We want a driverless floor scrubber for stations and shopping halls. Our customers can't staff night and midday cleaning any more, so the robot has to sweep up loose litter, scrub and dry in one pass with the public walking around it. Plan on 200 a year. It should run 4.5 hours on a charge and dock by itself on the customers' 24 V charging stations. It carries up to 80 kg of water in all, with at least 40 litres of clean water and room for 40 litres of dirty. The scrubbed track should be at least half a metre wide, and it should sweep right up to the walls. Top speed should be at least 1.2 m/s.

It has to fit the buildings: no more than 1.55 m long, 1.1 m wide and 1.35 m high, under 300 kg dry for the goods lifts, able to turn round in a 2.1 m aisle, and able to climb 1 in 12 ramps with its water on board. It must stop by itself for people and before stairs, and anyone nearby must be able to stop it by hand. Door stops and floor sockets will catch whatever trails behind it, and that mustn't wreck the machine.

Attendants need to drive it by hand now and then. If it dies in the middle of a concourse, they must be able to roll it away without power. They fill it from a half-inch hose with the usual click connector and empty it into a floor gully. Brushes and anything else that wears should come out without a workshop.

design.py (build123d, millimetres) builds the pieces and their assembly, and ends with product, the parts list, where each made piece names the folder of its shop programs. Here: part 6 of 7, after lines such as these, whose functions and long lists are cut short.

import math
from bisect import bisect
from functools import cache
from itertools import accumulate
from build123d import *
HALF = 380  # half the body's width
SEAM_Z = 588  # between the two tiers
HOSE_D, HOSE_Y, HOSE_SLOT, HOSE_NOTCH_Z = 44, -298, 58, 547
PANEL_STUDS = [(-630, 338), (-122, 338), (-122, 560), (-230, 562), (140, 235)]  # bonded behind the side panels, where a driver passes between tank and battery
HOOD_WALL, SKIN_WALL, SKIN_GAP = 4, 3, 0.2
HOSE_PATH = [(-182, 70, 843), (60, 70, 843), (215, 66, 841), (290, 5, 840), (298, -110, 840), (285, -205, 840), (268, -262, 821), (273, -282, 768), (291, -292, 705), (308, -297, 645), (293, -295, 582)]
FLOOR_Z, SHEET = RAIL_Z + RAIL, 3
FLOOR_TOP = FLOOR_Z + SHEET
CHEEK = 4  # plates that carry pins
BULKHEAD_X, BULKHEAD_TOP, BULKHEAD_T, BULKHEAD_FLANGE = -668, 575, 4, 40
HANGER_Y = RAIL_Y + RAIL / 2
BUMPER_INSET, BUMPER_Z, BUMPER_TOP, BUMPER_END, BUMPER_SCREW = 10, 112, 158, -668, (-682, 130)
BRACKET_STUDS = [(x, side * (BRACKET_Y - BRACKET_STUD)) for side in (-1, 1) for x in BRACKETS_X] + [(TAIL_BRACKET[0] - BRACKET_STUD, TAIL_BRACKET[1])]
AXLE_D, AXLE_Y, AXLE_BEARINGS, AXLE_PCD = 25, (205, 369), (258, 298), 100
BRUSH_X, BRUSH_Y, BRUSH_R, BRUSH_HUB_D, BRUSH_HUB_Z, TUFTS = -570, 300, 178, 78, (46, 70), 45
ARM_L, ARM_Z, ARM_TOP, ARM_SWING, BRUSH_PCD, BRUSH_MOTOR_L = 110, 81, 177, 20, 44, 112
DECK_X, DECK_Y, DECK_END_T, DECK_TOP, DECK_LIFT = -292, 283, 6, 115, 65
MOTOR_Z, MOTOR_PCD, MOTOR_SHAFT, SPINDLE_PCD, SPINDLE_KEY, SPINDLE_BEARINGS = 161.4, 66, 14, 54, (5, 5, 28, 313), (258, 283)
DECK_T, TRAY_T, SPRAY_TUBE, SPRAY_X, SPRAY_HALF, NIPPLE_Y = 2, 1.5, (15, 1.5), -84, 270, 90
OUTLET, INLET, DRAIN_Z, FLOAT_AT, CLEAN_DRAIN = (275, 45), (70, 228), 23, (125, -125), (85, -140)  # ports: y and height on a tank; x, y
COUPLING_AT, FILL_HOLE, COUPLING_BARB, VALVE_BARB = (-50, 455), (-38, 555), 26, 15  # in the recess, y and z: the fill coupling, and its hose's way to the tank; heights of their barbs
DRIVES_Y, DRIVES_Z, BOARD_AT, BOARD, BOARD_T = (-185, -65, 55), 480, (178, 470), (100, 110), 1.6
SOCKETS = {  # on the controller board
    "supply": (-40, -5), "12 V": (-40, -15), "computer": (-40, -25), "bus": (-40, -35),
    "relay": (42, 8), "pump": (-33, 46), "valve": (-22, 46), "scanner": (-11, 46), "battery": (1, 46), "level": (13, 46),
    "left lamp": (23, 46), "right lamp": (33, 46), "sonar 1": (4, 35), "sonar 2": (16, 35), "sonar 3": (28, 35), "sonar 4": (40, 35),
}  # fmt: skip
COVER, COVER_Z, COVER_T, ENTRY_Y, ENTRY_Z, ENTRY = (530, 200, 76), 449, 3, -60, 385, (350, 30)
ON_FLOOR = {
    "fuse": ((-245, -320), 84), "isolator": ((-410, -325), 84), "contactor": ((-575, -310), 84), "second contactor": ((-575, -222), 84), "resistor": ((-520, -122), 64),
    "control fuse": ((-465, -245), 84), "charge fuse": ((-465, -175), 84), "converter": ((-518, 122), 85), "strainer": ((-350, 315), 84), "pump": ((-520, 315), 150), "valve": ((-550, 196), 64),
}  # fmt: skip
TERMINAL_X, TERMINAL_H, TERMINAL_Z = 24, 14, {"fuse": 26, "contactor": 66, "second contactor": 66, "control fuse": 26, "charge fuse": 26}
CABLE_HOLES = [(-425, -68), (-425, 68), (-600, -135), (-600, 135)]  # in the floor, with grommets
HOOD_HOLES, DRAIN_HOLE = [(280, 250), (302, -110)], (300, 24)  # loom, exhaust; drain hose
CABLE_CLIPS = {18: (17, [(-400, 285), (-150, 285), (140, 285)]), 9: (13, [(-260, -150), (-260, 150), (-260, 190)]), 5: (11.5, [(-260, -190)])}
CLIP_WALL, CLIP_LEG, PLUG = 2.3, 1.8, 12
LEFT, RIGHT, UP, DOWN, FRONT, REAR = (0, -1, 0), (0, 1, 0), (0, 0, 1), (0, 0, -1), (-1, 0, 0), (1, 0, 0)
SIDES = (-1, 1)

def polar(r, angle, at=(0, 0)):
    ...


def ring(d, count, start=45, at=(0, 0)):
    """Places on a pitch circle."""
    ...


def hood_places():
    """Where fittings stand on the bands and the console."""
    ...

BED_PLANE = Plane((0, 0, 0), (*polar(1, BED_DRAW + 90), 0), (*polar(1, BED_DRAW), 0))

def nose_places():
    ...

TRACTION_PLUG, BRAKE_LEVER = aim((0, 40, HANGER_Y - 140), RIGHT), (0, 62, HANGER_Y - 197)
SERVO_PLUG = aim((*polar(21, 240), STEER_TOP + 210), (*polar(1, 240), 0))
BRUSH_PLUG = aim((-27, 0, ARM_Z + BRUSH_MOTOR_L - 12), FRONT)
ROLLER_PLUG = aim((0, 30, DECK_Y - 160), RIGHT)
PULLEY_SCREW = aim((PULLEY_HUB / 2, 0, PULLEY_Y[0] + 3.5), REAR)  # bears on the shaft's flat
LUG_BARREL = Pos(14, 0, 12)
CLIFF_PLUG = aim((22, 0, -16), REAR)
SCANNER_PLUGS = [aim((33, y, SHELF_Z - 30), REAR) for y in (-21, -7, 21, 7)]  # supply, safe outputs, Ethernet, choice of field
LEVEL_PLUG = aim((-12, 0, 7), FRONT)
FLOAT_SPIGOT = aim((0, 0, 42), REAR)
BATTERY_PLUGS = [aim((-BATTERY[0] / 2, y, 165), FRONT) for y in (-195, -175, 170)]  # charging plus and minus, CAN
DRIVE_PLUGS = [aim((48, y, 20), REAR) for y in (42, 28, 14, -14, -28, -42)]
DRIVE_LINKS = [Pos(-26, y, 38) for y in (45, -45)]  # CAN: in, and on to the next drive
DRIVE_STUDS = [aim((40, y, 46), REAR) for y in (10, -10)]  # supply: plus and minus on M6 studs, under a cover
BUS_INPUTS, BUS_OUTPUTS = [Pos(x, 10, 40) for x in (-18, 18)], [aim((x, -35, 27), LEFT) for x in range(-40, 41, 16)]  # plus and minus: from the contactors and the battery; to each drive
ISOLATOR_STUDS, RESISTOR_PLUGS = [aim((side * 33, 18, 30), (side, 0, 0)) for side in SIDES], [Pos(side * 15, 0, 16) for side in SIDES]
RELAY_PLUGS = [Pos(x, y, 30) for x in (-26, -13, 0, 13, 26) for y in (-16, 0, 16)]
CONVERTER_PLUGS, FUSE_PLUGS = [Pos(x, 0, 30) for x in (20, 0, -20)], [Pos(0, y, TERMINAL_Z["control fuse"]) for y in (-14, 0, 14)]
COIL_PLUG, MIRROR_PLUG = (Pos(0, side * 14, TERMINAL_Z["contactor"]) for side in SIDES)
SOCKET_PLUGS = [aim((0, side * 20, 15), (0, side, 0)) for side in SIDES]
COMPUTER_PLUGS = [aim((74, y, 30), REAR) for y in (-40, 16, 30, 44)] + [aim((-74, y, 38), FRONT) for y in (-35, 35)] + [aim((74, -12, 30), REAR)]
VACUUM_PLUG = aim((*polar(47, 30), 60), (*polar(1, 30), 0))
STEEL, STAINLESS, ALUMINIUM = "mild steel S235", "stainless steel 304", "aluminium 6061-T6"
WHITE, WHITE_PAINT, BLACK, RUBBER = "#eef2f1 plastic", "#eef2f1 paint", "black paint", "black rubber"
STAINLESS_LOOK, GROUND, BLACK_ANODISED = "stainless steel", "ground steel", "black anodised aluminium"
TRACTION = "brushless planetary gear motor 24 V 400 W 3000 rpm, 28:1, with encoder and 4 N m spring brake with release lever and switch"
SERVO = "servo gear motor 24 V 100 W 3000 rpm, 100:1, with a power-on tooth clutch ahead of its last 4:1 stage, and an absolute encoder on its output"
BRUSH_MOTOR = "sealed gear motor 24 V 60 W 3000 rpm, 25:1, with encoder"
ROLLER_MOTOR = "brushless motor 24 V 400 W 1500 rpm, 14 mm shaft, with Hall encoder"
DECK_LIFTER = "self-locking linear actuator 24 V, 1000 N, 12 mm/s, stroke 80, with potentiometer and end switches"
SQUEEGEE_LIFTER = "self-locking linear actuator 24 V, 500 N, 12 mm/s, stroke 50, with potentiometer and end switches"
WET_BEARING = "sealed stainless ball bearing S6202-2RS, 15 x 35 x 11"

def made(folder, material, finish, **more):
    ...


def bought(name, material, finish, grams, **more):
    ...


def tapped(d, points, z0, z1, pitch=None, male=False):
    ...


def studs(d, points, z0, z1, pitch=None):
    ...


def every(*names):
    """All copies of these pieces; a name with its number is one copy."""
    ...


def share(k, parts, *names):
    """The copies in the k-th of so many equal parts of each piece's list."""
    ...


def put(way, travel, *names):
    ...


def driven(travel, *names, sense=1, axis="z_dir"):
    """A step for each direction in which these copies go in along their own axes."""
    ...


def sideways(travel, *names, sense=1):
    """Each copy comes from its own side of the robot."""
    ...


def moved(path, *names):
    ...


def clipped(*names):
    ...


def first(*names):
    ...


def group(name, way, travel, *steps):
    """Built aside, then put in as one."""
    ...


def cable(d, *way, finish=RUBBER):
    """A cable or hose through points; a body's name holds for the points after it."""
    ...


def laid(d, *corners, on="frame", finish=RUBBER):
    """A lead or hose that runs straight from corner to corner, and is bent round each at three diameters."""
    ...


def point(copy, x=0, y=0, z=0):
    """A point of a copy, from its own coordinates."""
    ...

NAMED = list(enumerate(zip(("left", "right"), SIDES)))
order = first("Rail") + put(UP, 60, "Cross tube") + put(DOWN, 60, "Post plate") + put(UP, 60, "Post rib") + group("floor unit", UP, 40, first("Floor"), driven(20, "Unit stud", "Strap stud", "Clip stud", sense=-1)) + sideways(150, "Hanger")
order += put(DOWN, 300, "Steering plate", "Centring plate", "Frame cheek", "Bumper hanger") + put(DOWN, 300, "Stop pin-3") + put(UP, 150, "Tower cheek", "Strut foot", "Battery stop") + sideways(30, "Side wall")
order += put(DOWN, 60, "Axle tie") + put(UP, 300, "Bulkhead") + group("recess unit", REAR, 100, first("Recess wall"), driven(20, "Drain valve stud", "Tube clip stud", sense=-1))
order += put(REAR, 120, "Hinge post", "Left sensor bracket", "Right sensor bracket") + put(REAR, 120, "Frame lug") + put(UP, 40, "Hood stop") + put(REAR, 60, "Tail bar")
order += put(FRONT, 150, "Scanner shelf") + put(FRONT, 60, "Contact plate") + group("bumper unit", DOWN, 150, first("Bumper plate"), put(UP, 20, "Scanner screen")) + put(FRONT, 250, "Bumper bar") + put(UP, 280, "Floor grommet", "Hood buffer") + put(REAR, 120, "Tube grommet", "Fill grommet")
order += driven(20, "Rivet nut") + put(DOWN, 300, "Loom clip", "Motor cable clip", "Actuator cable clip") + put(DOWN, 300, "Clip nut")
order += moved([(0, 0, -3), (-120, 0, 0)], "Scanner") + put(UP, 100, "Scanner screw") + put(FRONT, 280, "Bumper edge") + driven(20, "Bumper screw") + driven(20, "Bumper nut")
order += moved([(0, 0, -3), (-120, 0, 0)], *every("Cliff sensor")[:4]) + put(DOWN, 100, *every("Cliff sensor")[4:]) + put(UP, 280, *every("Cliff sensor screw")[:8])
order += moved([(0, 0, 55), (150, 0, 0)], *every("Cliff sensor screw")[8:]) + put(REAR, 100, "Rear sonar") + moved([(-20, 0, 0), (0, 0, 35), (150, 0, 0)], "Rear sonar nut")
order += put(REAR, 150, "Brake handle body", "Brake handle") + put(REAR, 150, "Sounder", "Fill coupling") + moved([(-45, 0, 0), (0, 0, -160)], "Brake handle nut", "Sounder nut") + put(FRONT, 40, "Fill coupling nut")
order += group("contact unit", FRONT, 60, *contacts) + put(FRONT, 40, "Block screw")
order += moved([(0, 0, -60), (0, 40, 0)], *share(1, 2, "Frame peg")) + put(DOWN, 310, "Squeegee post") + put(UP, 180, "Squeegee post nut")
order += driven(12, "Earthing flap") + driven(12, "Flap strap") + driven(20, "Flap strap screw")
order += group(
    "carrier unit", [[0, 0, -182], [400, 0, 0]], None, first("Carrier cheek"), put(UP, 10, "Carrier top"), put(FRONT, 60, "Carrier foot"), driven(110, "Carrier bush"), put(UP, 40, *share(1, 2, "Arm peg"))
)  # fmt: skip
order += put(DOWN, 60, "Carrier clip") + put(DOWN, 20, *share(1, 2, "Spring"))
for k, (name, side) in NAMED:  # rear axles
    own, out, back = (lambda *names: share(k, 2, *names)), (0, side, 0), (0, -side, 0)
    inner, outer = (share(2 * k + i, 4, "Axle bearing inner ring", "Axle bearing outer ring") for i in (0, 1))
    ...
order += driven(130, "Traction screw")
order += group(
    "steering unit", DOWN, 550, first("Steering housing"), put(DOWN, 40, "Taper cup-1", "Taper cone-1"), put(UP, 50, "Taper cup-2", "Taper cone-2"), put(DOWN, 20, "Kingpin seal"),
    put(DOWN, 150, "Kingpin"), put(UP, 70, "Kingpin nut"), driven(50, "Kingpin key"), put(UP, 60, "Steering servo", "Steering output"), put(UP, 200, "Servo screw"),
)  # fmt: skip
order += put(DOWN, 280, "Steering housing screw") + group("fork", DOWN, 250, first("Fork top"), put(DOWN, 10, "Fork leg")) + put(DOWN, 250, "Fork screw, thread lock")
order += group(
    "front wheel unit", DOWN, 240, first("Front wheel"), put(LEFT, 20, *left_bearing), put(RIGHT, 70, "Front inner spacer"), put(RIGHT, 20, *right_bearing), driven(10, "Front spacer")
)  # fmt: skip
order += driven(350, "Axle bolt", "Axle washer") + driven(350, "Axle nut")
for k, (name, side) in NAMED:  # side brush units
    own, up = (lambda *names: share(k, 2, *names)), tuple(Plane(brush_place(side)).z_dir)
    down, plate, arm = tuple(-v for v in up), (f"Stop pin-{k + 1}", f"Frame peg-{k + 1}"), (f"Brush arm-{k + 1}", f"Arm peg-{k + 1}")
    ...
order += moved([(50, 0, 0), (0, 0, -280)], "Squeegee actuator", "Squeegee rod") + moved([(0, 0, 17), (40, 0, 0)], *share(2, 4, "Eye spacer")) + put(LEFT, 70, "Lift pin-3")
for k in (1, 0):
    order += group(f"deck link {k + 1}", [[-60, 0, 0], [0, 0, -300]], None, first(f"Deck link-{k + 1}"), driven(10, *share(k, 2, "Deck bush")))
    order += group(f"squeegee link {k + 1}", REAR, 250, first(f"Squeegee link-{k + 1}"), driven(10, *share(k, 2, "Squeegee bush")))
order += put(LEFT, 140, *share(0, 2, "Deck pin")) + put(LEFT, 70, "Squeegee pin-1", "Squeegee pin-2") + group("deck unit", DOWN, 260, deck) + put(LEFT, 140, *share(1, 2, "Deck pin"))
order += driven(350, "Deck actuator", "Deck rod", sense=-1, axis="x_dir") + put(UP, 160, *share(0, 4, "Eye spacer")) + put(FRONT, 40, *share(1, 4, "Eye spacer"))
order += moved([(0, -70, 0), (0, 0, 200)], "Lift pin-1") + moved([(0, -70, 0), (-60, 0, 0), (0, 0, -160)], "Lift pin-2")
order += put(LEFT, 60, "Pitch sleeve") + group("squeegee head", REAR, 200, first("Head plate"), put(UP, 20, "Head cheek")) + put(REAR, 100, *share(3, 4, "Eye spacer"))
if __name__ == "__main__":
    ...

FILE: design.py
    order += put(LEFT, 70, "Lift pin-4", "Squeegee pin-3") + clipped("Deck pin clip", "Squeegee pin clip", "Lift pin clip") + driven(20, "Pitch washer") + driven(80, "Pitch screw") + driven(20, "Pitch nut")
    trailer = first("Mount plate"), put(DOWN, 60, "Wheel cheek"), driven(25, *share(0, 2, "Small wheel")), driven(35, *share(0, 2, "Small wheel screw"))
    order += group(
        "squeegee bar", REAR, 140, first("Squeegee body"), put(UP, 30, "Spigot", "Knob spacer"), put(FRONT, 20, "Front blade"), put(FRONT, 20, "Front strap"), put(REAR, 20, "Rear blade"), put(REAR, 20, "Rear strap"),
        driven(25, "Blade screw"), put(UP, 25, *share(1, 2, "Small wheel")), put(UP, 35, *share(1, 2, "Small wheel screw")), group("trailer", UP, 120, *trailer),
    )  # fmt: skip
    order += put(UP, 60, "Star knob", "Cuff-1") + group("mop unit", REAR, 80, first("Mop holder"), put(DOWN, 30, "Mop tape"), put(DOWN, 30, "Mop")) + driven(70, "Mop screw") + driven(20, "Mop nut")
    order += driven(90, "Brush hub", "Bristles", sense=-1) + driven(60, "Brush washer") + driven(70, "Brush screw, thread lock")
    order += put(UP, 300, "Isolator", "Main fuse", "Control fuse", "Charge fuse", "Converter", "Contactor", "Precharge resistor", "Strainer", "Pump", "Solenoid valve", "Battery mat") + put(UP, 300, "Unit nut", "Terminal boot")
    order += moved([(50, 0, 0), (0, 0, 200)], "Bus fuses") + put(REAR, 120, "Bus fuse screw")
    order += put(REAR, 150, "Valve clip", "Tube clip") + put(REAR, 150, "Drain valve nut", "Tube clip nut") + moved([(0, 0, 38), (120, 0, 0)], "Drain valve")
    order += put(UP, 300, "Battery") + put(UP, 300, "Battery pad", "Battery boot") + put(UP, 300, "Battery strap")
    clean_tank = first("Clean tank"), driven(20, "Outlet fitting", *every("Tank boss")[:2], "Wide tank boss"), driven(240, "Low level switch", "Drain elbow", "Filler cap", "Fill valve", "Overflow pipe"), driven(14, "Level hose clip")
    order += group("clean tank unit", UP, 320, *clean_tank) + put(UP, 300, "Clean pad") + put(UP, 300, "Clean strap") + put(UP, 300, "Strap nut")
    order += driven(14, "Hose clip") + driven(30, "Drain cuff-2") + driven(22, "Drain hose clip-2")
    for k, (name, side) in NAMED:  # door hinges and flaps
        own, out, back = (lambda *names: share(k, 2, *names)), (0, side, 0), (0, -side, 0)
        door_hinges, flap_hinges = (share(2 * k + i, 4, "Fixed leaf", "Moving leaf") for i in (0, 1))
        order += put(out, 60, *door_hinges)
        order += group(
            f"{name} flap unit", out, 60, first(*own("Flap")), put(back, 20, *flap_hinges), put(back, 20, *own("Flap magnet", "Skirt stud")),
            put(back, 20, *own("Skirt")), put(back, 20, *own("Skirt strap")), put(back, 20, *own("Skirt nut")),
        )  # fmt: skip
    order += driven(30, "Hinge screw")
    order += put(FRONT, 250, "Traction drive", "Roller drive", "Auxiliary drive", "Safety relay", "Standoff", "Cable entry", "Nose socket") + put(FRONT, 250, "Drive screw", "Controller board", "Nose plug") + moved([(60, 0, 0), (0, 0, 200)], "Nose socket nut")
    order += put(FRONT, 250, "Board screw") + put(FRONT, 250, "Electrics cover") + put(FRONT, 250, "Cover screw") + sideways(20, "Nose washer")
    order += group("nose unit", FRONT, 300, first("Nose"), put(FRONT, 150, "Front lamp"), driven(30, "Nose sonar"), driven(30, "Nose sonar nut")) + driven(30, "Nose screw")
    waste_tank = first("Waste tank"), driven(30, "Inlet fitting", "Drain fitting", "Tank boss-3", "Float grommet"), driven(30, "Drain cuff-1"), driven(22, "Drain hose clip-1"), put(UP, 170, "High level switch", "Basket"), put(UP, 30, "Tank lid")
    shell = first("Hood") + [step for k in range(len(BRACKET_STUDS)) for step in group(f"shell bracket {k + 1}", DOWN, 60, first(f"Shell bracket-{k + 1}"), put(UP, 20, f"Shell stud-{k + 1}"))]
    bed = first("Hose bed"), driven(20, "Bed grommet"), driven(60, "Bed clip"), driven(60, "Bed clip screw"), driven(20, "Bed clip nut")
    shell += group("hose bed unit", [list(BED_PLANE.z_dir * -120), [0, 0, -350]], None, *bed) + put(REAR, 30, "Hinge rib")
    shell += driven(120, "Left band", "Right band") + put(UP, 200, "Console") + driven(30, "Band screw") + driven(30, "Band nut") + put(UP, 50, "Left handle", "Right handle") + driven(20, "Handle washer") + driven(40, "Handle screw")
    shell += driven(70, "Band sonar", "Side camera", "Camera pod", "Stop button", "Start button", "Key switch", "Drive lever", "Display", "Lid keeper") + driven(70, "Wheel encoder", "Wheel encoder shaft") + driven(60, "Control nut", "Band sonar nut")
    shell += put(REAR, 40, "Tail lamp") + driven(30, "Hand wheel") + driven(60, "Hand wheel screw", "Wheel knob")
    order += group(
        "hood unit", UP, 300, first("Hood floor"), put(UP, 30, "Hood tube", "Hood tab"), put(DOWN, 30, "Latch plate", "Strut lug"), put(UP, 30, "Hood cross tube", "Outrigger", "Hood lug"), put(UP, 30, "Tank stop", "Mast"),
        put(UP, 20, "Mast plate", "Hood grommet", "Drain grommet"), moved([(0, 0, 60), (400, 0, 0)], "Vacuum motor", "Computer"),
        put(UP, 60, "Fan frame", "Fan rotor"), *(moved([(15 * side, 0, 0), (0, 0, 40)], *share(k, 2, "Fan nut")) for k, (_, side) in NAMED), put(DOWN, 30, "Fan screw"), put(UP, 80, "Shell socket", "Shell plug"), group("waste tank unit", UP, 570, *waste_tank), put(UP, 550, "Waste pad"), put(UP, 550, "Waste strap"),
        put(UP, 550, "Waste strap screw", "Hood unit screw"), put(DOWN, 30, "Hood floor nut"), put(UP, 200, "Float cage", "Float ball", "Float filter"),
        driven(40, "Cuff-2"), put(UP, 20, "Lidar base", "Lidar window", "Lidar cap"), put(DOWN, 30, "Lidar screw"),
        group("hood shell", UP, 650, shell), driven(30, "Hood screw", "Shell nut"), put(UP, 160, "Turret"), driven(20, *share(1, 2, "Strut spacer")),
        put(DOWN, 60, "Strut tube", "Strut rod"), put(DOWN, 60, "Locking strut tube", "Locking strut rod", "Locking sleeve"), driven(50, *share(1, 2, "Strut screw")),
    )  # fmt: skip
    order += driven(25, "Hood pin") + clipped("Hood pin clip")
    for k, (_, side) in NAMED:
        order += moved([(-22, 0, 0), (0, 0, 160), (-300, 0, 0), (0, 200 * side, 0)], f"Strut spacer-{k + 1}") + driven(50, f"Strut screw-{k + 1}")
    order += moved([(0, 0, -50), (0, -300, 0)], "Latch nut") + moved([(60, 0, 0), (0, 0, -50), (0, -300, 0)], "Latch body", "Latch pin")
    for k, (name, side) in NAMED:  # side panels, wheels and doors; the doors are bonded to their hinges with shims in the gaps
        own, out, back = (lambda *names: share(k, 2, *names)), (0, side, 0), (0, -side, 0)
        order += group(f"{name} panel unit", [[0, 15 * side, 0], [40, 0, 0], [0, 500 * side, 0]], None, first(f"{name.title()} panel"), put(back, 20, *own("Panel stud")))
        for copy, (x, z) in zip(own("Panel nut"), PANEL_STUDS):
            order += moved([(0, -18 * side, 0), (0, 0, 500 - z), (-450 - x, 0, 0), (0, 200 * side, 0)], copy) if x < 0 else driven(18, copy)
        order += group(f"{name} wheel unit", out, 100, first(*own("Rim")), put(out, 80, *own("Tyre"))) + group(f"{name} door unit", out, 60, first(*own("Door")), put(back, 10, *own("Door magnet")))
    order += put(REAR, 40, "Tail screw", "Hinge cover") + driven(30, "Hinge cover screw")
    order += driven(30, "Wheel washer") + driven(40, "Wheel screw, thread lock") + driven(30, "Hub cap") + driven(40, "Hub cap screw")
    order += [step for k, (name, side) in NAMED for step in group(f"{name} centre cap", (0, side, 0), 20, first(f"Centre cap-{k + 1}"), driven(10, f"Centre cap ring-{k + 1}"))]
    order += [{"put": every("Suction hose"), "in_place": "threaded"}] + group("lid unit", UP, 220, first("Lid"), driven(10, "Lid magnet"))

    # ------------------------------------------------------------ cables and hoses
    # Rails
    #   battery, 25.6 V, 125 A at most, 25 mm2: main fuse, then isolator; its board keeps the charging contacts dead until they are docked, and a 60 A fuse guards their lead
    #   drive bus, 25.6 V, 110 A at most by the drives' shared limit, 25 mm2: two contactors in series, then the bus fuses
    #     each drive has its own pair from there to its studs: traction and roller drives 42 A, 80 A fuse, 16 mm2; auxiliary drive 37 A, 50 A fuse, 10 mm2
    #   control, 25.6 V, 9 A: behind the isolator, with its own return to the battery; the fuse block feeds converter, controller board and safety relay by two-core cables
    #   computer, 12 V, 8 A: from the converter; nose sonars; the computer feeds lidar, fan, tail lamp and band sonars (12 V) and cameras, display, drive lever and hand wheel (5 V)
    # Loads
    #   traction motors, 21 A and 40 A peak, with encoders, brakes and release switches: traction drive, one hybrid cable each, along the floor's underside
    #   roller motors, 21 A and 40 A peak, with Hall encoders: roller drive, loops down to the deck
    #   vacuum motor, 19 A; steering servo, 5 A, and its clutch, 0.5 A; side brushes, 3 A; actuators, 3 A; their encoders and potentiometers: auxiliary drive
    #   pump, 1.3 A; valve, 0.25 A; front lamps; nose sonars; scanner's supply; clean tank's level switch: controller board
    #   contactors' coils, 0.3 A each; sounder; cliff sensors and rear sonars: safety relay
    #   lidar, scanner data, fan, waste tank's level switch: computer; cameras, band sonars, display, start button, drive lever, hand wheel, tail lamp: computer, by the shell's connector
    #   CAN, 250 kbit/s: computer, controller board, auxiliary, roller and traction drives in a line, and a stub to the battery
    # Safety relay
    #   stop buttons and key: it drops both contactors, which cuts all drives, sets the brakes and frees the steering; it starts again only if both mirror contacts have closed
    #   start: the sounder warns for 2 s; the first contactor charges the drives through 10 ohm (2.6 A), and the second bridges the resistor 0.5 s later
    #   forward travel needs the scanner's field, the four front cliff sensors and the bumper edge clear
    #   backward travel needs the rear sonars' 0.5 m and the two rear cliff sensors clear; the sounder beeps meanwhile
    #   with the key at hand driving, it moves only while the drive lever is held over, at 0.8 m/s at most
    # Heat
    #   the drives sit on the steel bulkhead and the converter on the floor, which shed their 45 W; the vacuum's working air is piped out at the tail
    #   its motor draws cooling air from the lower tier; the fan blows that 130 W and the computer's 40 W into the recess, and with the shell keeps the hood's air within 8 K of the room's
    HOSE, RED = "#d9e2e0 rubber", "red rubber"
    DRIVES = every("Traction drive", "Roller drive", "Auxiliary drive")
    OVER_X = BULKHEAD_X - 58  # where cables cross the units under the cover

    def lead(copy, plug):
        """A cable's end in its plug, and the straight run behind it."""
        return [point(copy, *(plug * Pos(0, 0, z)).position) for z in (PLUG, PLUG + 10)]

    def entry(lane, row=0):
        return [(BULKHEAD_X + x, lane, ENTRY_Z + 6 * row) for x in (-8, 10)]

    def from_drive(n, k, lane, row=-1):
        start = lead(DRIVES[n], DRIVE_PLUGS[k])
        return [*start, (BULKHEAD_X - 28, (start[0][1] + 2 * lane) / 3, ENTRY_Z + 8), *entry(lane, row)]

    def socket(name):
        return [point("Controller board-1", *SOCKETS[name], z) for z in (BOARD_T, 22)]

    def from_board(name, lane):
        return [*socket(name), (OVER_X + 10, BOARD_AT[0] + SOCKETS[name][0] - 14, 424), (OVER_X + 6, 120, 408), (BULKHEAD_X - 36, lane + 8, ENTRY_Z + 12), *entry(lane, 1)]

    def from_relay(k, lane):
        return [*lead("Safety relay-1", RELAY_PLUGS[k]), (OVER_X - 4, 135, 380), (BULKHEAD_X - 36, lane + 12, ENTRY_Z - 6), *entry(lane, -1)]

    def down(hole, dx=0, dy=0):
        x, y = CABLE_HOLES[hole]
        return [(x + dx, y + dy, FLOOR_Z + z) for z in (16, -14)]

    def clipped_at(d, k, dx=0):
        """The axis of a P-clip's bundle."""
        x, y = CABLE_CLIPS[d][1][k]
        return x + dx, y, FLOOR_Z - d / 2 - CLIP_WALL

    def through_clip(d, k):
        return [clipped_at(d, k, dx) for dx in (-60, -20, 20, 60)]

    def from_barb(clip):
        """A hose's end, under its clip."""
        return [point(clip, z=z) for z in (-5, 8, 16)]

    def from_cuff(n):
        return [point(f"Drain cuff-{n}", z=z) for z in (14, 22)]

    def to_hood(k):
        """Under the rail, along the floor to the tail, and up beside the hinge in a slack bow."""
        y, (x, hole_y), (dx, dy) = 285 + 9 * k, HOOD_HOLES[0], polar(9, 72 * k)
        loom = [(at, *polar(5.5, 72 * k, clipped_at(18, 0)[1:])) for at in (-570, -530, 170, 195)]
        under_rail = [(-640 + 5 * k, at, 266) for at in (200, 252)]
        return [*under_rail, (-615, 280, 296), *loom, (245, y, 302), (300, y - 25, 350), (284, y, 420), (312, y - 42, 490), "hood", (x + dx, hole_y + dy, SEAM_Z - 25), (x + dx, hole_y + dy, SEAM_Z + 25)]

    def to_nose(hole, dx, dy):
        """Down through the floor, and forward under the first cross tube."""
        x, y = CABLE_HOLES[hole]
        return [*down(hole, dx, dy), (x - 28, y + dy, 270), (x - 100, y + dy, 266)]

    def computer(k):
        return lead("Computer-1", COMPUTER_PLUGS[k])[::-1]

    def shell_plug(k):
        return [point("Shell plug-1", 13 * (k % 4 - 1.5), 10 * (k // 4 - 1), z) for z in (100, 72)]

    def stem(copy, depth):
        return [point(copy, z=-depth), point(copy, z=-depth - 25)]

    def post(name, side):
        (x, y), _ = ON_FLOOR[name]
        return [(x + side * TERMINAL_X, y, FLOOR_TOP + TERMINAL_Z[name] + TERMINAL_H + z) for z in (0, 14, 28)]

    def over(end, z):
        """A lead's end, and its first corner straight above or below."""
        return [end, (*end[:2], z)]

    def beside(end, x):
        """A lead's end, and its first corner straight ahead or behind."""
        return [end, (x, *end[1:])]

    def on_post(name, side, z):
        return over(post(name, side)[0], z)

    def on_stud(copy, stud):
        return lead(copy, stud)[0]

    def to_drive(n, pole):
        """From the bus fuses through the entry, and along under the drives, each lead at its own height."""
        start, end = on_stud("Bus fuses-1", BUS_OUTPUTS[2 * n + pole]), on_stud(DRIVES[n], DRIVE_STUDS[pole])
        x, z = (end[0], 417 - 10 * (2 * n + pole)) if n else (BULKHEAD_X - 12, ENTRY_Z)
        return [*over(start, ENTRY_Z), (x, start[1], ENTRY_Z), *over(end, z)[::-1]]

    def to_tail(dy):
        """Beside the right motor's cable, under the cross tubes, and over the centring plate."""
        return [*down(1, -2 + dy, 14), (-385, 160 + dy, 304), *((x, y + dy, z) for x, y, z in through_clip(9, 2)), (-135, 182 + dy, 292), (-70, 176 + dy, 266), (45, 176 + dy, 266), (170, 182 + dy, 290), (232, 182 + dy, 294)]

    def from_battery(n):
        return [point(f"Battery boot-{n}", x, 0, z) for x, z in ((11, 10), (30, 11), (48, 11))]

    def from_fuse(k):
        return lead("Control fuse-1", FUSE_PLUGS[k])

    def from_converter(k):
        return lead("Converter-1", CONVERTER_PLUGS[k])

    def brake_lever(n):
        return [point(f"Traction motor-{n}", *(Vector(BRAKE_LEVER) + Vector(0, up, 0))) for up in (20, 0)]

    cables = [
        # supply
        laid(10, from_battery(1)[0], (-318, -305, 557), *on_post("fuse", 1, 480)[::-1], finish=RED),
        laid(10, *on_post("fuse", -1, 418), (-334, -307, 418), *beside(on_stud("Isolator-1", ISOLATOR_STUDS[1]), -334)[::-1], finish=RED),
        laid(10, *beside(on_stud("Isolator-1", ISOLATOR_STUDS[0]), -487), (-487, -307, 450), *on_post("contactor", 1, 450)[::-1], finish=RED),
        laid(10, *on_post("contactor", -1, 450), *on_post("second contactor", -1, 450)[::-1], finish=RED),
        laid(10, *on_post("second contactor", 1, 480), *beside(on_stud("Bus fuses-1", BUS_INPUTS[0]), -592)[::-1], finish=RED),
        laid(10, from_battery(2)[0], (-198, -285, 557), (-270, -272, 510), (-420, -272, 510), *beside(on_stud("Bus fuses-1", BUS_INPUTS[1]), -560)[::-1]),
        *(laid(d, *to_drive(n, pole), finish=(RED, RUBBER)[pole]) for n, d in enumerate((9, 9, 8)) for pole in (0, 1)),
        *(laid(3, *on_post("second contactor", side, 430), *over(on_stud("Precharge resistor-1", plug), 420)[::-1], finish=RED) for side, plug in zip(SIDES, RESISTOR_PLUGS)),

        laid(4, *beside(on_stud("Isolator-1", ISOLATOR_STUDS[0]), -478), (-489, -280, 400), *on_post("control fuse", -1, 400)[::-1], finish=RED),
        cable(4, *post("control fuse", 1), (-405, -265, 470), (-240, -283, 525), *from_battery(2)[::-1]),
        laid(6, *over(from_fuse(0)[0], 415), (-520, -180, 455), (-520, 60, 455), *over(from_converter(0)[0], 415)[::-1]),
        cable(5, *from_board("supply", -60), (-610, -100, 400), (-510, -205, 415), *from_fuse(1)[::-1]),
        cable(4, *from_relay(0, -60), (-610, -100, 388), (-505, -200, 405), *from_fuse(2)[::-1]),
        cable(4, *from_board("12 V", 98), (-600, 104, 402), (-535, 118, 398), *from_converter(1)[::-1]),
        cable(6, *from_converter(2), (-562, 132, 396), (-588, 142, 372), *down(3, 6, 9), (-606, 165, 274), *to_hood(2), (200, 190, 650), *computer(2)),
        *(laid(4, *beside(on_stud(a, DRIVE_LINKS[1]), OVER_X - 6), *beside(on_stud(b, DRIVE_LINKS[0]), OVER_X - 6)[::-1]) for a, b in zip(DRIVES, DRIVES[1:])),
        cable(8, *lead("Contact lug-2", LUG_BARREL), (-770, -20, 278), *to_nose(2, 0, 11)[::-1], (-560, -150, 400), (-510, -172, 410), *post("charge fuse", -1)[::-1], finish=RED),
        cable(8, *post("charge fuse", 1), (-438, -190, 465), *lead("Battery-1", BATTERY_PLUGS[0])[::-1], finish=RED),
        cable(8, *lead("Contact lug-1", LUG_BARREL), (-770, -45, 268), *to_nose(2, 0, 0)[::-1], (-560, -150, 420), (-470, -170, 485), *lead("Battery-1", BATTERY_PLUGS[1])[::-1]),
        # motors
        cable(9, *from_drive(0, 2, -80, 0), (-600, -78, 375), (-470, -76, 372), *down(0, -6, -8), (-380, -120, 296), *through_clip(9, 0), (-135, -145, 285), (-70, -130, 250), (-12, -112, 215), *lead("Traction motor-1", TRACTION_PLUG)[::-1]),
        cable(9, *from_drive(0, 3, 30, 0), (-620, 60, 375), (-480, 80, 372), *down(1, 9, 8), (-380, 120, 296), *through_clip(9, 1), (-135, 145, 285), (-70, 130, 250), (-12, 112, 215), *lead("Traction motor-2", TRACTION_PLUG)[::-1]),
        cable(8, *from_drive(1, 0, -69, 0), (-600, -64, 378), (-470, -58, 372), *down(0, 6, 8), (-432, -95, 250), "deck", (-400, -140, 215), (-362, -130, 228), *lead("Roller motor-1", ROLLER_PLUG)[::-1]),
        cable(8, *from_drive(1, 5, 18, 0), (-620, 50, 365), (-480, 62, 365), *down(1, 9, -8), (-385, 85, 262), "deck", (-325, 125, 205), (-262, 125, 228), *lead("Roller motor-2", ROLLER_PLUG)[::-1]),
        cable(8, *from_drive(2, 0, -16, 0), (-644, -34, 405), (-640, -66, 470), (-640, -72, 535), *lead("Steering servo-1", SERVO_PLUG)[::-1]),
        cable(6, *from_drive(2, 1, -45), (-625, -100, 370), *down(2, 11), (-600, -140, 250), (-608, -165, 215), "left arm", *lead("Brush motor-1", BRUSH_PLUG)[::-1]),
        cable(6, *from_drive(2, 4, 44), (-625, 105, 368), *down(3, 10, -6), (-600, 140, 250), (-608, 165, 215), "right arm", *lead("Brush motor-2", BRUSH_PLUG)[::-1]),
        cable(5, *from_drive(2, 2, -37), (-610, -56, 410), (-550, -62, 425), (-515, -35, 400), "deck actuator", point("Deck actuator-1", 70, -6, -80), point("Deck actuator-1", 70, 0, -58)),
        cable(5, *from_drive(2, 3, -30), (-620, -58, 362), (-480, -66, 360), *down(0, -8, 8), (-380, -160, 305), *through_clip(5, 0), (-130, -178, 292), (-70, -165, 262), (45, -140, 258), (150, -110, 240), "squeegee actuator", point("Squeegee actuator-1", 75, -45, -28), point("Squeegee actuator-1", 75, -15, -31)),
        cable(7, *from_drive(2, 5, 55), (-628, 115, 368), *down(3, -8, -8), (-616, 158, 272), *to_hood(0), (220, 190, 690), (140, 20, 690), (100, -14, 655), *lead("Vacuum motor-1", VACUUM_PLUG)[::-1]),
        cable(4, *from_board("pump", 50), (-620, 200, 420), (-580, 290, 420), point("Pump-1", -45, 0, 62)),
        cable(4, *from_board("valve", 57), (-620, 130, 420), (-570, 185, 430), point("Solenoid valve-1", z=76)),
        # stop circuits, and the Bowden cables that release the brakes; sensors of one side are in series
        cable(4, *from_relay(1, -128), (-615, -135, 392), (-578, -190, 432), (-575, -290, 436), *lead("Contactor-1", COIL_PLUG)[::-1]),
        cable(4, *from_relay(2, -122), (-612, -128, 390), (-575, -185, 426), (-575, -220, 428), *lead("Contactor-2", COIL_PLUG)[::-1]),
        cable(4, *from_relay(3, -116), (-610, -122, 388), (-578, -165, 415), (-575, -192, 423), *lead("Contactor-2", MIRROR_PLUG)[::-1]),
        laid(4, *over(on_stud("Contactor-2", MIRROR_PLUG), 444), *over(on_stud("Contactor-1", MIRROR_PLUG), 444)[::-1]),
        # safe stop and direction to the traction drive, and its encoders back
        *(cable(4, *lead("Safety relay-1", RELAY_PLUGS[4 + k]), (OVER_X - 6, 130, 396 + 5 * k), (OVER_X - 2, -130, 400 + 5 * k), (BULKHEAD_X - 32, -200 - 14 * k, 396), *lead(DRIVES[0], DRIVE_PLUGS[1 - k])[::-1]) for k in (0, 1)),
        cable(4, *from_relay(6, -110), (-630, -122, 365), *down(2, 4, -12), (-612, -175, 255), (-645, -320, 200), (-655, -360, 145), (BUMPER_END, BUMPER_INSET - HALF - 3, BUMPER_SCREW[1])),
        cable(4, *from_relay(7, -98), (-630, -110, 364), *to_nose(2, -10, 6), (-735, -30, 230), *lead("Scanner-1", SCANNER_PLUGS[1])[::-1]),
        cable(4, *from_relay(8, -93), (-628, -105, 364), *to_nose(2, -6, 13), (-733, -15, 232), *lead("Scanner-1", SCANNER_PLUGS[3])[::-1]),
        cable(4, *from_relay(9, -104), (-632, -118, 360), *to_nose(2, -6, -12), (-735, -112, 296), *lead("Cliff sensor-1", CLIFF_PLUG)[::-1]),
        cable(4, *from_relay(10, 76), (-632, 110, 360), *to_nose(3, -13, 0), (-735, 110, 296), *lead("Cliff sensor-3", CLIFF_PLUG)[::-1]),
        *(laid(4, *beside(on_stud(f"Cliff sensor-{n}", CLIFF_PLUG), -742), point(f"Cliff sensor-{n + 1}", 60, 0, -16), on_stud(f"Cliff sensor-{n + 1}", CLIFF_PLUG)) for n in (1, 3)),
        cable(4, *from_relay(11, 36), (-620, 62, 385), (-480, 72, 385), *to_tail(2), (256, 184, 280), (262, 182, 254), *stem("Rear sonar-2", 16)[::-1]),
        laid(4, *beside(stem("Rear sonar-2", 16)[0], 275), (254, 140, 272), (254, -140, 272), *beside(stem("Rear sonar-1", 16)[0], 275)[::-1]),
        *(laid(4, *beside(stem(f"Rear sonar-{n}", 16)[0], 258), (252, side * 160, 218), point(f"Cliff sensor-{n + 4}", 52, 0, -16), on_stud(f"Cliff sensor-{n + 4}", CLIFF_PLUG)) for n, side in zip((1, 2), SIDES)),
        cable(4, *from_relay(12, 41), (-620, 67, 386), (-480, 77, 386), *to_tail(-2)[:-1], (200, 150, 298), (205, 20, 300), (196, -50, 298), *stem("Sounder-1", 40)[::-1]),
        cable(4, *lead("Safety relay-1", RELAY_PLUGS[13]), (OVER_X, 218, 430), *socket("relay")[::-1]),
        cable(6, *from_relay(14, 66), (-630, 125, 366), *down(3, -6, 9), (-614, 170, 272), *to_hood(1), (240, 205, 655), (208, 140, 625), *lead("Shell socket-1", SOCKET_PLUGS[1])[::-1]),
        cable(4, "hood", *stem("Stop button-2", 40), (60, 150, 880), (190, 110, 740), *shell_plug(11)),
        cable(4, "hood", *stem("Stop button-2", 40), (-20, 60, 945), (-20, -60, 960), *stem("Stop button-1", 40)[::-1]),
        cable(4, "hood", *stem("Stop button-1", 40), (15, -150, 935), *stem("Key switch-1", 40)[::-1]),
        cable(5, point("Brake handle body-1", 0, 4, -42), point("Brake handle body-1", 0, 4, -70), (130, -168, 286), (70, -118, 248), (18, -66, 226), *brake_lever(1)),
        cable(5, point("Brake handle body-1", 0, -4, -42), point("Brake handle body-1", 0, -4, -60), (192, -140, 276), (190, 60, 278), (135, 135, 272), (70, 118, 248), (18, 66, 226), *brake_lever(2)),
        # bus and sensors
        laid(4, *beside(on_stud(DRIVES[2], DRIVE_LINKS[1]), OVER_X - 6), *beside(socket("bus")[0], OVER_X - 6)[::-1]),
        cable(4, *from_board("computer", 70), (-628, 118, 375), *down(3), (-602, 168, 276), *to_hood(4), (190, 175, 650), *computer(1)),
        cable(4, *from_board("battery", 42), (-610, 90, 420), (-450, 162, 488), *lead("Battery-1", BATTERY_PLUGS[2])[::-1]),
        cable(6, *lead("Scanner-1", SCANNER_PLUGS[2]), (-715, 65, 235), (-665, 160, 260), *to_hood(3), (205, 200, 655), *computer(3)),
        cable(4, *from_board("scanner", -31), (-632, -90, 365), *to_nose(2, -12, -4), (-730, -55, 228), *lead("Scanner-1", SCANNER_PLUGS[0])[::-1]),
        cable(3, *from_board("level", 63), (-610, 120, 440), (-400, 200, 565), (-130, 200, 580), *lead("Low level switch-1", LEVEL_PLUG)[::-1]),
        *(cable(3, *from_board(f"{name} lamp" if n == 2 else f"sonar {k + 2 * n + 1}", (-76, 84)[k] + 4 * n), (-656, side * 125, 408 + 3 * n), (-652, side * 250, 412 + 3 * n), (-620, side * 305, 456 + 4 * n), *stem(f"Nose socket-{k + 1}", 15)[::-1]) for k, (name, side) in NAMED for n in range(3)),
        *(cable(3, *(point(f"Nose plug-{k + 1}", z=z) for z in (46.5, 60)), *way) for k, (name, side) in NAMED for way in (
            [(-752, side * 300, 480), (-710, side * 312, 488), *stem(f"Nose sonar-{k + 1}", 16)[::-1]],
            [(-765, side * 290, 420), (-790, side * 180, 425), *stem(f"Nose sonar-{k + 3}", 16)[::-1]],
            [(-770, side * 290, 480), (-805, side * 190, 530), *((nose_places()["lamp"][k] * Pos(0, 0, z)).position for z in (-25, 0))],
        )),
        cable(6, "hood", point("Lidar base-1", 34), point("Lidar base-1", 34, 0, -120), (-50, 30, 780), (-88, 42, 670), *computer(4)),
        cable(3, "hood", *lead("High level switch-1", LEVEL_PLUG), (-595, 175, 915), (-540, 205, 912), (-220, 200, 918), (-140, 170, 780), (-105, 122, 650), *computer(5)),
        cable(3, "hood", *(point("Fan frame-1", x, 20, 12) for x in (-34.5, -48)), (215, 132, 636), (160, 100, 634), *computer(6)),
        cable(10, "hood", *lead("Shell socket-1", SOCKET_PLUGS[0]), (185, 20, 618), (145, 38, 620), *computer(0)),
        # the shell's leads end in one plug, which a hand reaches through the hood floor's window
        cable(4, "hood", *stem("Side camera-1", 50), (60, -240, 790), (170, -60, 730), *shell_plug(0)),
        cable(4, "hood", *stem("Side camera-2", 50), (80, 230, 760), *shell_plug(8)),
        cable(4, "hood", *stem("Camera pod-1", 25), (-745, 150, 720), (-715, 290, 665), (-620, 322, 650), (-250, 318, 650), (-90, 260, 660), (130, 140, 705), *shell_plug(9)),
        cable(3, "hood", *stem("Band sonar-1", 16), (-190, -300, 640), (-70, -220, 690), (130, -150, 750), *shell_plug(1)),
        cable(3, "hood", *stem("Band sonar-2", 16), (-190, 300, 635), (-70, 220, 660), (130, 120, 700), *shell_plug(4)),
        cable(3, "hood", *stem("Start button-1", 40), (110, -130, 850), (190, 20, 740), *shell_plug(2)),
        cable(3, "hood", *stem("Wheel encoder-1", 40), (150, 130, 800), *shell_plug(6)),
        cable(4, "hood", *stem("Drive lever-1", 40), (70, 140, 860), (180, 105, 745), *shell_plug(10)),
        cable(4, "hood", *stem("Display-1", 40), (120, -10, 860), (200, 40, 745), *shell_plug(3)),
        cable(3, "hood", *((hood_places()["lamp"][0] * Pos(0, 0, z)).position for z in (SKIN_WALL, -30)), (190, 10, 800), *shell_plug(7)),
        # water and air
        cable(15, *from_barb("Hose clip-1"), (-215, 289, 358), *from_barb("Hose clip-2")[::-1], finish=HOSE),
        cable(15, *from_barb("Hose clip-3"), (-436, 298, 385), (-424, 304, 450), point("Pump-1", 72, 0, 140), *from_barb("Hose clip-4")[::-1], finish=HOSE),
        cable(15, *from_barb("Hose clip-5"), point("Pump-1", 0, -14, 145), (-600, 260, 440), (-640, 220, 385), (-628, 188, 354), *from_barb("Hose clip-6")[::-1], finish=HOSE),
        cable(15, *from_barb("Hose clip-7"), (-466, 172, 360), (-440, 110, 390), *down(1, -8), (-440, 100, 262), "deck", (-412, 140, 200), (-380, 105, 190), *from_barb("Deck hose clip-1")[::-1], finish=HOSE),
        laid(15, from_barb("Hose clip-8")[0], point("Fill valve-1", 90, 0, VALVE_BARB), *over(from_barb("Hose clip-9")[0], 527)[::-1], finish=HOSE),
        # a clear tube shows the clean tank's level in the recess, and empties it when it is pulled from its clip
        cable(18, *from_barb("Level hose clip-1"), *(point("Tube grommet-1", z=z) for z in (-15, 0, 10)), (302, CLEAN_DRAIN[1], 325), (288, CLEAN_DRAIN[1], 372), *(point("Tube clip-1", 0, y, 9 + CLIP_WALL) for y in (80, 20, -20, -78)), finish=HOSE),
        cable(HOSE_D, "hood", *(point("Float cage-1", *(FLOAT_SPIGOT * Pos(0, 0, z)).position) for z in (50, 90)), (-110, -110, 940), (0, -66, 880), *(point("Vacuum motor-1", z=z) for z in (215, 184))),
        cable(40, "hood", point("Cuff-2", z=45), point("Cuff-2", z=70), (85, -280, 715), (200, -235, 725), (285, -130, 680), *((*HOOD_HOLES[1], SEAM_Z + z) for z in (35, 10, -25))),
        cable(HOSE_D, "hood", *from_cuff(1), (-80, -112, 638), (10, -135, 638), (130, -124, 638), (228, -72, 638), (286, -2, 634), *((*DRAIN_HOLE, SEAM_Z + z) for z in (10, -10)), "frame", (305, 34, 535), (306, 56, 465), (306, 58, 345), (310, 108, 296), (311, 158, 335), *from_cuff(2)[::-1]),
        cable(HOSE_D, "hood", HOSE_PATH[-1], "frame", (294, -293, 500), (302, -280, 425), (318, -230, 397), (319, -130, 404), (319, -30, 402), (321, 12, 345), "squeegee", point("Cuff-1", z=110), point("Cuff-1", z=45)),  # the suction hose's free length; it is one hose
    ]  # fmt: skip

    def work(turns, **more):
        """The brushes' and rollers' angles after so many turns of a side brush."""
        return {"left brush": 360 * turns, "right brush": 360 * turns, "front roller": 2250 * turns, "rear roller": 2250 * turns, **{k.replace("_", " "): v for k, v in more.items()}}

    flows = [  # the passages between the hoses
        {"of": "water", "bar": 0.03, "in": list(point("Filler cap-1", z=-20)), "out": list(point("Outlet fitting-1", z=33)), "bore": 5},
        {"of": "water", "bar": 3, "in": list(point("Fill coupling-1", z=63)), "out": list(point("Fill coupling-1", 33, 0, COUPLING_BARB)), "bore": 5},
        {"of": "water", "bar": 0.5, "in": list(point("Nipple-1", z=29)), "out": list(point("Spray bar-1", 0, -7, SPRAY_HALF)), "bore": 1.5},
        {"of": "air", "bar": 0.15, "in": list(point("Inlet fitting-1", z=33)), "out": list(point("Float cage-1", z=-4)), "bore": 25},  # as far as the filter
        {"of": "water", "bar": 0.03, "in": list(point("Basket-1", z=-20)), "out": list(point("Drain fitting-1", z=33)), "bore": 25},
    ]

    product = {
        "name": "driverless floor scrubber robot",
        "yearly": 200,
        "pieces": {
            "Rail": made("rail", STEEL, BLACK),
            "Cross tube": made("cross_tube", STEEL, BLACK),
            "Floor": made("floor", STEEL, BLACK),
            "Unit stud": {"bought": "STUD M5x15", "finish": STAINLESS_LOOK},
            "Strap stud": {"bought": "STUD M6x15", "finish": STAINLESS_LOOK},
            "Clip stud": {"bought": "STUD M5x12", "finish": STAINLESS_LOOK},
            "Loom clip": bought("cushioned cable clamp 18 mm for an M5 stud", "zinc steel", "zinc steel", 9),
            "Motor cable clip": bought("cushioned cable clamp 9 mm for an M5 stud", "zinc steel", "zinc steel", 6),
            "Actuator cable clip": bought("cushioned cable clamp 5 mm for an M5 stud", "zinc steel", "zinc steel", 5),
            "Clip nut": {"bought": "ISO7040 M5", "finish": STAINLESS_LOOK},
            "Hanger": made("hanger", STEEL, BLACK),
            "Axle tie": made("axle_tie", STEEL, BLACK),
            "Steering plate": made("steering_plate", STEEL, BLACK),
            "Post plate": made("post_plate", STEEL, BLACK),
            "Post rib": made("post_rib", STEEL, BLACK),
            "Centring plate": made("centring_plate", STEEL, BLACK),
            "Frame cheek": made("frame_cheek", STEEL, BLACK),
            "Tower cheek": made("tower_cheek", STEEL, BLACK),
            "Side wall": made("side_wall", STEEL, BLACK),
            "Bulkhead": made("bulkhead", STEEL, BLACK),
            "Recess wall": made("recess_wall", STEEL, BLACK),
            "Left sensor bracket": made("left_sensor_bracket", STEEL, BLACK),
            "Right sensor bracket": made("right_sensor_bracket", STEEL, BLACK),
            "Frame lug": made("frame_lug", STEEL, WHITE_PAINT),
            "Hinge post": made("hinge_post", STEEL, BLACK),
            "Tail bar": made("tail_bar", STEEL, BLACK),
            "Hood stop": made("hood_stop", STEEL, WHITE_PAINT),
            "Strut foot": made("strut_foot", STEEL, BLACK),
            "Battery stop": made("battery_stop", STEEL, BLACK),
            "Bumper hanger": made("bumper_hanger", STEEL, BLACK),
            "Scanner shelf": made("scanner_shelf", STEEL, BLACK),
            "Contact plate": made("contact_plate", STEEL, BLACK),
            "Bumper plate": made("bumper_plate", STEEL, BLACK),
            "Scanner screen": made("scanner_screen", STEEL, BLACK),
            "Bumper bar": made("bumper_bar", STEEL, BLACK),
            "Bumper edge": bought("rubber safety switch edge 40 x 36, two channels", "rubber EPDM", "#33373b rubber", 900),
            "Bumper screw": {"bought": "ISO7380 M5x16", "finish": STAINLESS_LOOK},
            "Bumper nut": {"bought": "ISO7040 M5", "finish": STAINLESS_LOOK},
            "Earthing flap": made("earthing_flap", "rubber EPDM", RUBBER),
            "Flap strap": made("flap_strap", STAINLESS, STAINLESS_LOOK),
            "Flap strap screw": {"bought": "ISO7380 M5x12", "finish": STAINLESS_LOOK},
            "Floor grommet": bought("rubber grommet for a 46 mm hole", "rubber EPDM", RUBBER, 8),
            "Axle housing": made("axle_housing", ALUMINIUM, BLACK_ANODISED),
            "Axle": made("axle", "steel C45", GROUND),
            "Axle bearing inner ring": {"bought": "BEARING 6205", "finish": GROUND},
            "Axle bearing outer ring": {"bought": "BEARING 6205", "finish": GROUND},
            "Axle circlip": bought("internal circlip DIN 472 52 x 2", "spring steel", "blackened steel", 8, flexible=True),
            "Axle seal": bought("shaft seal 32 x 45 x 7", "rubber NBR", RUBBER, 9),
            "Seal sleeve": bought("ground inner ring 25 x 32 x 17", "bearing steel 100Cr6", GROUND, 42),
            "Input key": bought("parallel key DIN 6885 A 6 x 6 x 36", "steel C45", GROUND, 10),
            "Wheel key": bought("parallel key DIN 6885 A 8 x 7 x 32", "steel C45", GROUND, 13),
            "Traction motor": bought(TRACTION, "steel and aluminium", BLACK, 5900, threads=tapped(8, ring(AXLE_PCD, 4), HANGER_Y, HANGER_Y - 12)),
            "Traction output": bought(TRACTION, "steel", GROUND, 260),
            "Traction screw": {"bought": "ISO4762 M8x30", "finish": STAINLESS_LOOK},
            "Rim": made("rim", "aluminium A356", "aluminium"),
            "Tyre": made("tyre", "rubber NR", "#59625f rubber"),
            "Wheel washer": bought("shaft end washer 10.5 x 32 x 3", "stainless steel 304", STAINLESS_LOOK, 17),
            "Wheel screw, thread lock": {"bought": "ISO7380 M10x20", "finish": STAINLESS_LOOK},
            "Hub cap": made("hub_cap", "ABS", "#dfe3ea plastic"),
            "Hub cap screw": {"bought": "ISO7380 M4x12", "finish": STAINLESS_LOOK},
            "Centre cap": made("centre_cap", "acetal (POM)", "#6f7680 plastic"),
            "Centre cap ring": {"bought": "ORING 51x2.5", "finish": RUBBER},
            "Steering housing": made("steering_housing", ALUMINIUM, BLACK_ANODISED),
            "Steering housing screw": {"bought": "ISO4762 M8x20", "finish": STAINLESS_LOOK},
            "Taper cup": bought("taper roller bearing 30205, 25 x 52 x 16.25", "bearing steel 100Cr6", GROUND, 50),
            "Taper cone": bought("taper roller bearing 30205, 25 x 52 x 16.25", "bearing steel 100Cr6", GROUND, 100),
            "Kingpin seal": bought("shaft seal 35 x 52 x 7", "rubber NBR", RUBBER, 12),
            "Kingpin": made("kingpin", "steel C45", "zinc steel"),
            "Kingpin nut": bought("self-locking bearing nut KM5, M25 x 1.5", "steel", "zinc steel", 30, threads=tapped(25, [(0, 0)], 0, 7, 1.5)),
            "Kingpin key": bought("parallel key DIN 6885 A 6 x 6 x 28", "steel C45", GROUND, 8),
            "Steering servo": bought(SERVO, "steel and aluminium", BLACK, 2950),
            "Steering output": bought(SERVO, "steel", GROUND, 250),
            "Servo screw": {"bought": "ISO4762 M5x20", "finish": STAINLESS_LOOK},
            "Fork top": made("fork_top", STEEL, BLACK),
            "Fork leg": made("fork_leg", STEEL, BLACK),
            "Fork screw, thread lock": {"bought": "ISO4762 M8x16", "finish": STAINLESS_LOOK},
            "Front wheel": bought("polyurethane wheel 220 x 70 on an iron centre, 47 mm bearing seats", "polyurethane on cast iron", "#24272a rubber", 4200),
            "Front bearing inner ring": {"bought": "BEARING 6204", "finish": GROUND},
            "Front bearing outer ring": {"bought": "BEARING 6204", "finish": GROUND},
            "Front inner spacer": bought("spacer sleeve 20.2 x 27 x 42", "steel", "zinc steel", 83),
            "Front spacer": bought("spacer sleeve 20.2 x 27 x 9.5", "steel", "zinc steel", 19),
            "Axle bolt": bought("shoulder screw ISO 7379 20 h8 x 100, M16", "alloy steel 42CrMo4", "zinc steel", 350, threads=studs(16, [(0, 0)], -102, -122)),
            "Axle washer": {"bought": "ISO7089 M16", "finish": STAINLESS_LOOK},
            "Axle nut": bought("self-locking nut DIN 985 M16", "steel", "zinc steel", 32, threads=tapped(16, [(0, 0)], 0, 11)),
            "Brush plate": made("brush_plate", STEEL, BLACK),
            "Brush slide": made("brush_slide", STEEL, BLACK),
            "Slide washer": {"bought": "ISO7089 M8", "finish": STAINLESS_LOOK},
            "Slide screw": {"bought": "ISO4762 M8x16", "finish": STAINLESS_LOOK},
            "Post": made("post", "stainless steel 420", STAINLESS_LOOK),
            "Post nut": {"bought": "ISO7040 M12", "finish": STAINLESS_LOOK},
            "Post bush": bought("flanged polymer bush 16 x 18 x 5", "acetal (POM)", "dark grey plastic", 1),
            "Post clip": {"bought": "DIN6799 12", "finish": STAINLESS_LOOK},
            "Stop pin": made("stop_pin", STEEL, BLACK),
            "Frame peg": bought("grooved pin with neck DIN 1469 6 x 40", "stainless steel 303", STAINLESS_LOOK, 9),
            "Arm peg": bought("grooved pin with neck DIN 1469 6 x 23", "stainless steel 303", STAINLESS_LOOK, 5),
            "Spring": bought("extension spring 1.4 x 10, free length 62, 1.6 N/mm", "stainless spring steel 301", STAINLESS_LOOK, 13, flexible=True),
            "Brush arm": made("brush_arm", STEEL, "#8d9396 paint"),
            "Brush motor": bought(BRUSH_MOTOR, "steel and aluminium", "aluminium", 1300, threads=tapped(4, ring(BRUSH_PCD, 4), ARM_Z + CHEEK, ARM_Z + CHEEK + 10)),
            "Brush shaft": bought(BRUSH_MOTOR, "stainless steel", GROUND, 80, threads=tapped(5, [(0, 0)], BRUSH_HUB_Z[0] + 0.5, BRUSH_HUB_Z[0] + 14.5)),
            "Brush motor screw": {"bought": "ISO4762 M4x12", "finish": STAINLESS_LOOK},
            "Brush hub": bought("conical side brush 356 mm", "PP", "#8f9799 plastic", 110),
            "Bristles": bought("conical side brush 356 mm", "nylon bristles", "#2a3038 plastic", 190, flexible=True),
            "Brush washer": bought("large washer 5.3 x 20 x 1.5", "stainless steel 304", STAINLESS_LOOK, 3),
            "Brush screw, thread lock": {"bought": "ISO4762 M5x12", "finish": STAINLESS_LOOK},
            "Deck housing": made("deck_housing", STAINLESS, BLACK),
            "Deck end": made("deck_end", STAINLESS, BLACK),
            "Spray bar": made("spray_bar", STAINLESS, BLACK),
            "Spray cap": made("spray_cap", STAINLESS, BLACK),
            "Nipple": made("nipple", STAINLESS, BLACK),
            "Deck cheek": made("deck_cheek", STAINLESS, BLACK),
            "Deck lug": made("deck_lug", STAINLESS, BLACK),
            "Brush lug": made("brush_lug", STAINLESS, BLACK),
            "Spindle housing": made("spindle_housing", ALUMINIUM, BLACK_ANODISED),
            "Spindle housing screw": {"bought": "ISO7380 M5x10", "finish": STAINLESS_LOOK},
            "Spindle": made("spindle", "stainless steel 303", STAINLESS_LOOK),
            "Spindle bearing inner ring": bought(WET_BEARING, "stainless steel 440C", GROUND, 16),
            "Spindle bearing outer ring": bought(WET_BEARING, "stainless steel 440C", GROUND, 29),
            "Spindle seal": bought("shaft seal 20 x 35 x 7", "rubber NBR", RUBBER, 6),
            "Spindle spacer": bought("spacer sleeve 15.1 x 20 x 14", "stainless steel 304", STAINLESS_LOOK, 15),
            "Spindle key": bought("parallel key DIN 6885 A 5 x 5 x 28", "steel C45", GROUND, 5),
            "Roller pulley": bought("timing pulley HTD 5M, 40 teeth, 25 mm belt, bore 15, keyway, no flanges", "aluminium 6061", "aluminium", 220),
            "Pulley washer": bought("large washer 6.4 x 20 x 1.6", "stainless steel 304", STAINLESS_LOOK, 3),
            "Pulley screw, thread lock": {"bought": "ISO7380 M6x12", "finish": STAINLESS_LOOK},
            "Roller motor": bought(ROLLER_MOTOR, "steel and aluminium", BLACK, 3500, threads=tapped(5, ring(MOTOR_PCD, 4), DECK_Y, DECK_Y - 10)),
            "Roller motor shaft": bought(ROLLER_MOTOR, "steel", GROUND, 80),
            "Roller motor screw": {"bought": "ISO4762 M5x12", "finish": STAINLESS_LOOK},
            "Motor pulley": bought("timing pulley HTD 5M, 20 teeth, 25 mm belt, flatted bore 14", "steel", "zinc steel", 150, threads=[{"male": False, "d": 4, "pitch": 0.7, "from": list(PULLEY_SCREW.position), "to": [MOTOR_SHAFT / 2 - 1, 0, PULLEY_SCREW.position.Z]}]),
            "Pulley set screw": {"bought": "ISO4026 M4x6", "finish": STAINLESS_LOOK},
            "Belt": bought("timing belt HTD 5M, 25 wide, endless, 375 long, 75 teeth", "rubber", RUBBER, 35, flexible=True),
            "Belt guard": made("belt_guard", "ABS", "black plastic"),
            "Guard screw": {"bought": "ISO7380 M4x8", "finish": STAINLESS_LOOK},
            "Roller": bought("cylindrical scrub brush 100 x 560, blind 24 mm hexagon sockets", "nylon bristles on a PP core", "#3b4f78 plastic", 1400),
            "Idler door": made("idler_door", STAINLESS, BLACK),
            "Idler stub": made("idler_stub", "stainless steel 303", STAINLESS_LOOK),
            "Idler screw, thread lock": {"bought": "ISO7380 M6x20", "finish": STAINLESS_LOOK},
            "Idler bearing inner ring": bought(WET_BEARING, "stainless steel 440C", GROUND, 16),
            "Idler bearing outer ring": bought(WET_BEARING, "stainless steel 440C", GROUND, 29),
            "Idler seal": bought("shaft seal 20 x 35 x 7", "rubber NBR", RUBBER, 6),
            "Idler hub": made("idler_hub", "acetal (POM)", "white plastic"),
            "Thumb screw": bought("knurled thumb screw DIN 464 M6 x 10", "stainless steel 303", STAINLESS_LOOK, 25, threads=studs(6, [(0, 0)], 0, -10)),
            "Tray": made("tray", STAINLESS, STAINLESS_LOOK),
            "Tray end": made("tray_end", STAINLESS, STAINLESS_LOOK),
            "Deck link": made("deck_link", STAINLESS, STAINLESS_LOOK),
            "Deck bush": bought("flanged polymer bush 12 x 14 x 4", "acetal (POM)", "dark grey plastic", 1),
            "Deck pin": bought("clevis pin 12 mm with clip groove, grip 130", "stainless steel 303", STAINLESS_LOOK, 125),
            "Deck pin clip": {"bought": "DIN6799 10", "finish": STAINLESS_LOOK},
            "Deck actuator": bought(DECK_LIFTER, "aluminium and steel", "aluminium", 720),
            "Deck rod": bought(DECK_LIFTER, "stainless steel", "chrome", 280),
            "Lift pin": bought("clevis pin 8 mm with clip groove, grip 55", "stainless steel 303", STAINLESS_LOOK, 26),
            "Lift pin clip": {"bought": "DIN6799 7", "finish": STAINLESS_LOOK},
            "Eye spacer": bought("nylon spacer 8.2 x 14 x 15", "PA6", "white plastic", 2),
            "Carrier cheek": made("carrier_cheek", STEEL, BLACK),
            "Carrier top": made("carrier_top", STEEL, BLACK),
            "Carrier foot": made("carrier_foot", STEEL, BLACK),
            "Squeegee post": made("squeegee_post", "stainless steel 420", STAINLESS_LOOK),
            "Squeegee post nut": {"bought": "ISO7040 M20", "finish": STAINLESS_LOOK},
            "Carrier bush": bought("flanged polymer bush 22 x 25 x 5", "acetal (POM)", "dark grey plastic", 1),
            "Carrier clip": bought("shaft circlip DIN 471 22 x 1.2", "stainless spring steel 301", STAINLESS_LOOK, 1.5, flexible=True),
            "Squeegee link": made("squeegee_link", STAINLESS, "#6d7376 paint"),
            "Squeegee bush": bought("flanged polymer bush 12 x 14 x 4", "acetal (POM)", "dark grey plastic", 1),
            "Squeegee pin": bought("clevis pin 12 mm with clip groove, grip 55", "stainless steel 303", STAINLESS_LOOK, 58),
            "Squeegee pin clip": {"bought": "DIN6799 10", "finish": STAINLESS_LOOK},
            "Pitch sleeve": bought("ground spacer sleeve 8.1 x 12 h9 x 47", "stainless steel 303", STAINLESS_LOOK, 23),
            "Pitch washer": {"bought": "ISO7089 M8", "finish": STAINLESS_LOOK},
            "Pitch screw": {"bought": "ISO4762 M8x70", "finish": STAINLESS_LOOK},
            "Pitch nut": {"bought": "ISO7040 M8", "finish": STAINLESS_LOOK},
            "Squeegee actuator": bought(SQUEEGEE_LIFTER, "aluminium and steel", BLACK, 450),
            "Squeegee rod": bought(SQUEEGEE_LIFTER, "stainless steel", "chrome", 150),
            "Mount plate": made("mount_plate", STAINLESS, STAINLESS_LOOK),
            "Head plate": made("head_plate", STAINLESS, STAINLESS_LOOK),
            "Head cheek": made("head_cheek", STAINLESS, STAINLESS_LOOK),
            "Wheel cheek": made("wheel_cheek", STAINLESS, STAINLESS_LOOK),
            "Squeegee body": made("squeegee_body", ALUMINIUM, "aluminium"),
            "Spigot": made("spigot", ALUMINIUM, "aluminium"),
            "Front blade": made("front_blade", "rubber NR", "#3a3f42 rubber"),
            "Rear blade": made("rear_blade", "rubber NR", "#c9ced3 rubber"),
            "Front strap": made("front_strap", STAINLESS, STAINLESS_LOOK),
            "Rear strap": made("rear_strap", STAINLESS, STAINLESS_LOOK),
            "Blade screw": {"bought": "ISO7380 M5x16", "finish": STAINLESS_LOOK},
            "Knob spacer": bought("levelling spacer for M8, 30 mm, height 18 to 23, self-locking", "stainless steel 303", STAINLESS_LOOK, 80),
            "Star knob": bought("star knob 52 mm with M8 x 45 stud", "PA6 with a stainless stud", "#f0481c plastic", 48, threads=studs(8, [(0, 0)], 0, -45)),
            "Cuff": bought("hose cuff 38 mm", "rubber EPDM", RUBBER, 32),
            "Small wheel": bought("non-marking wheel 50 x 19, plain bore 8", "PA6", "#454b4f plastic", 35),
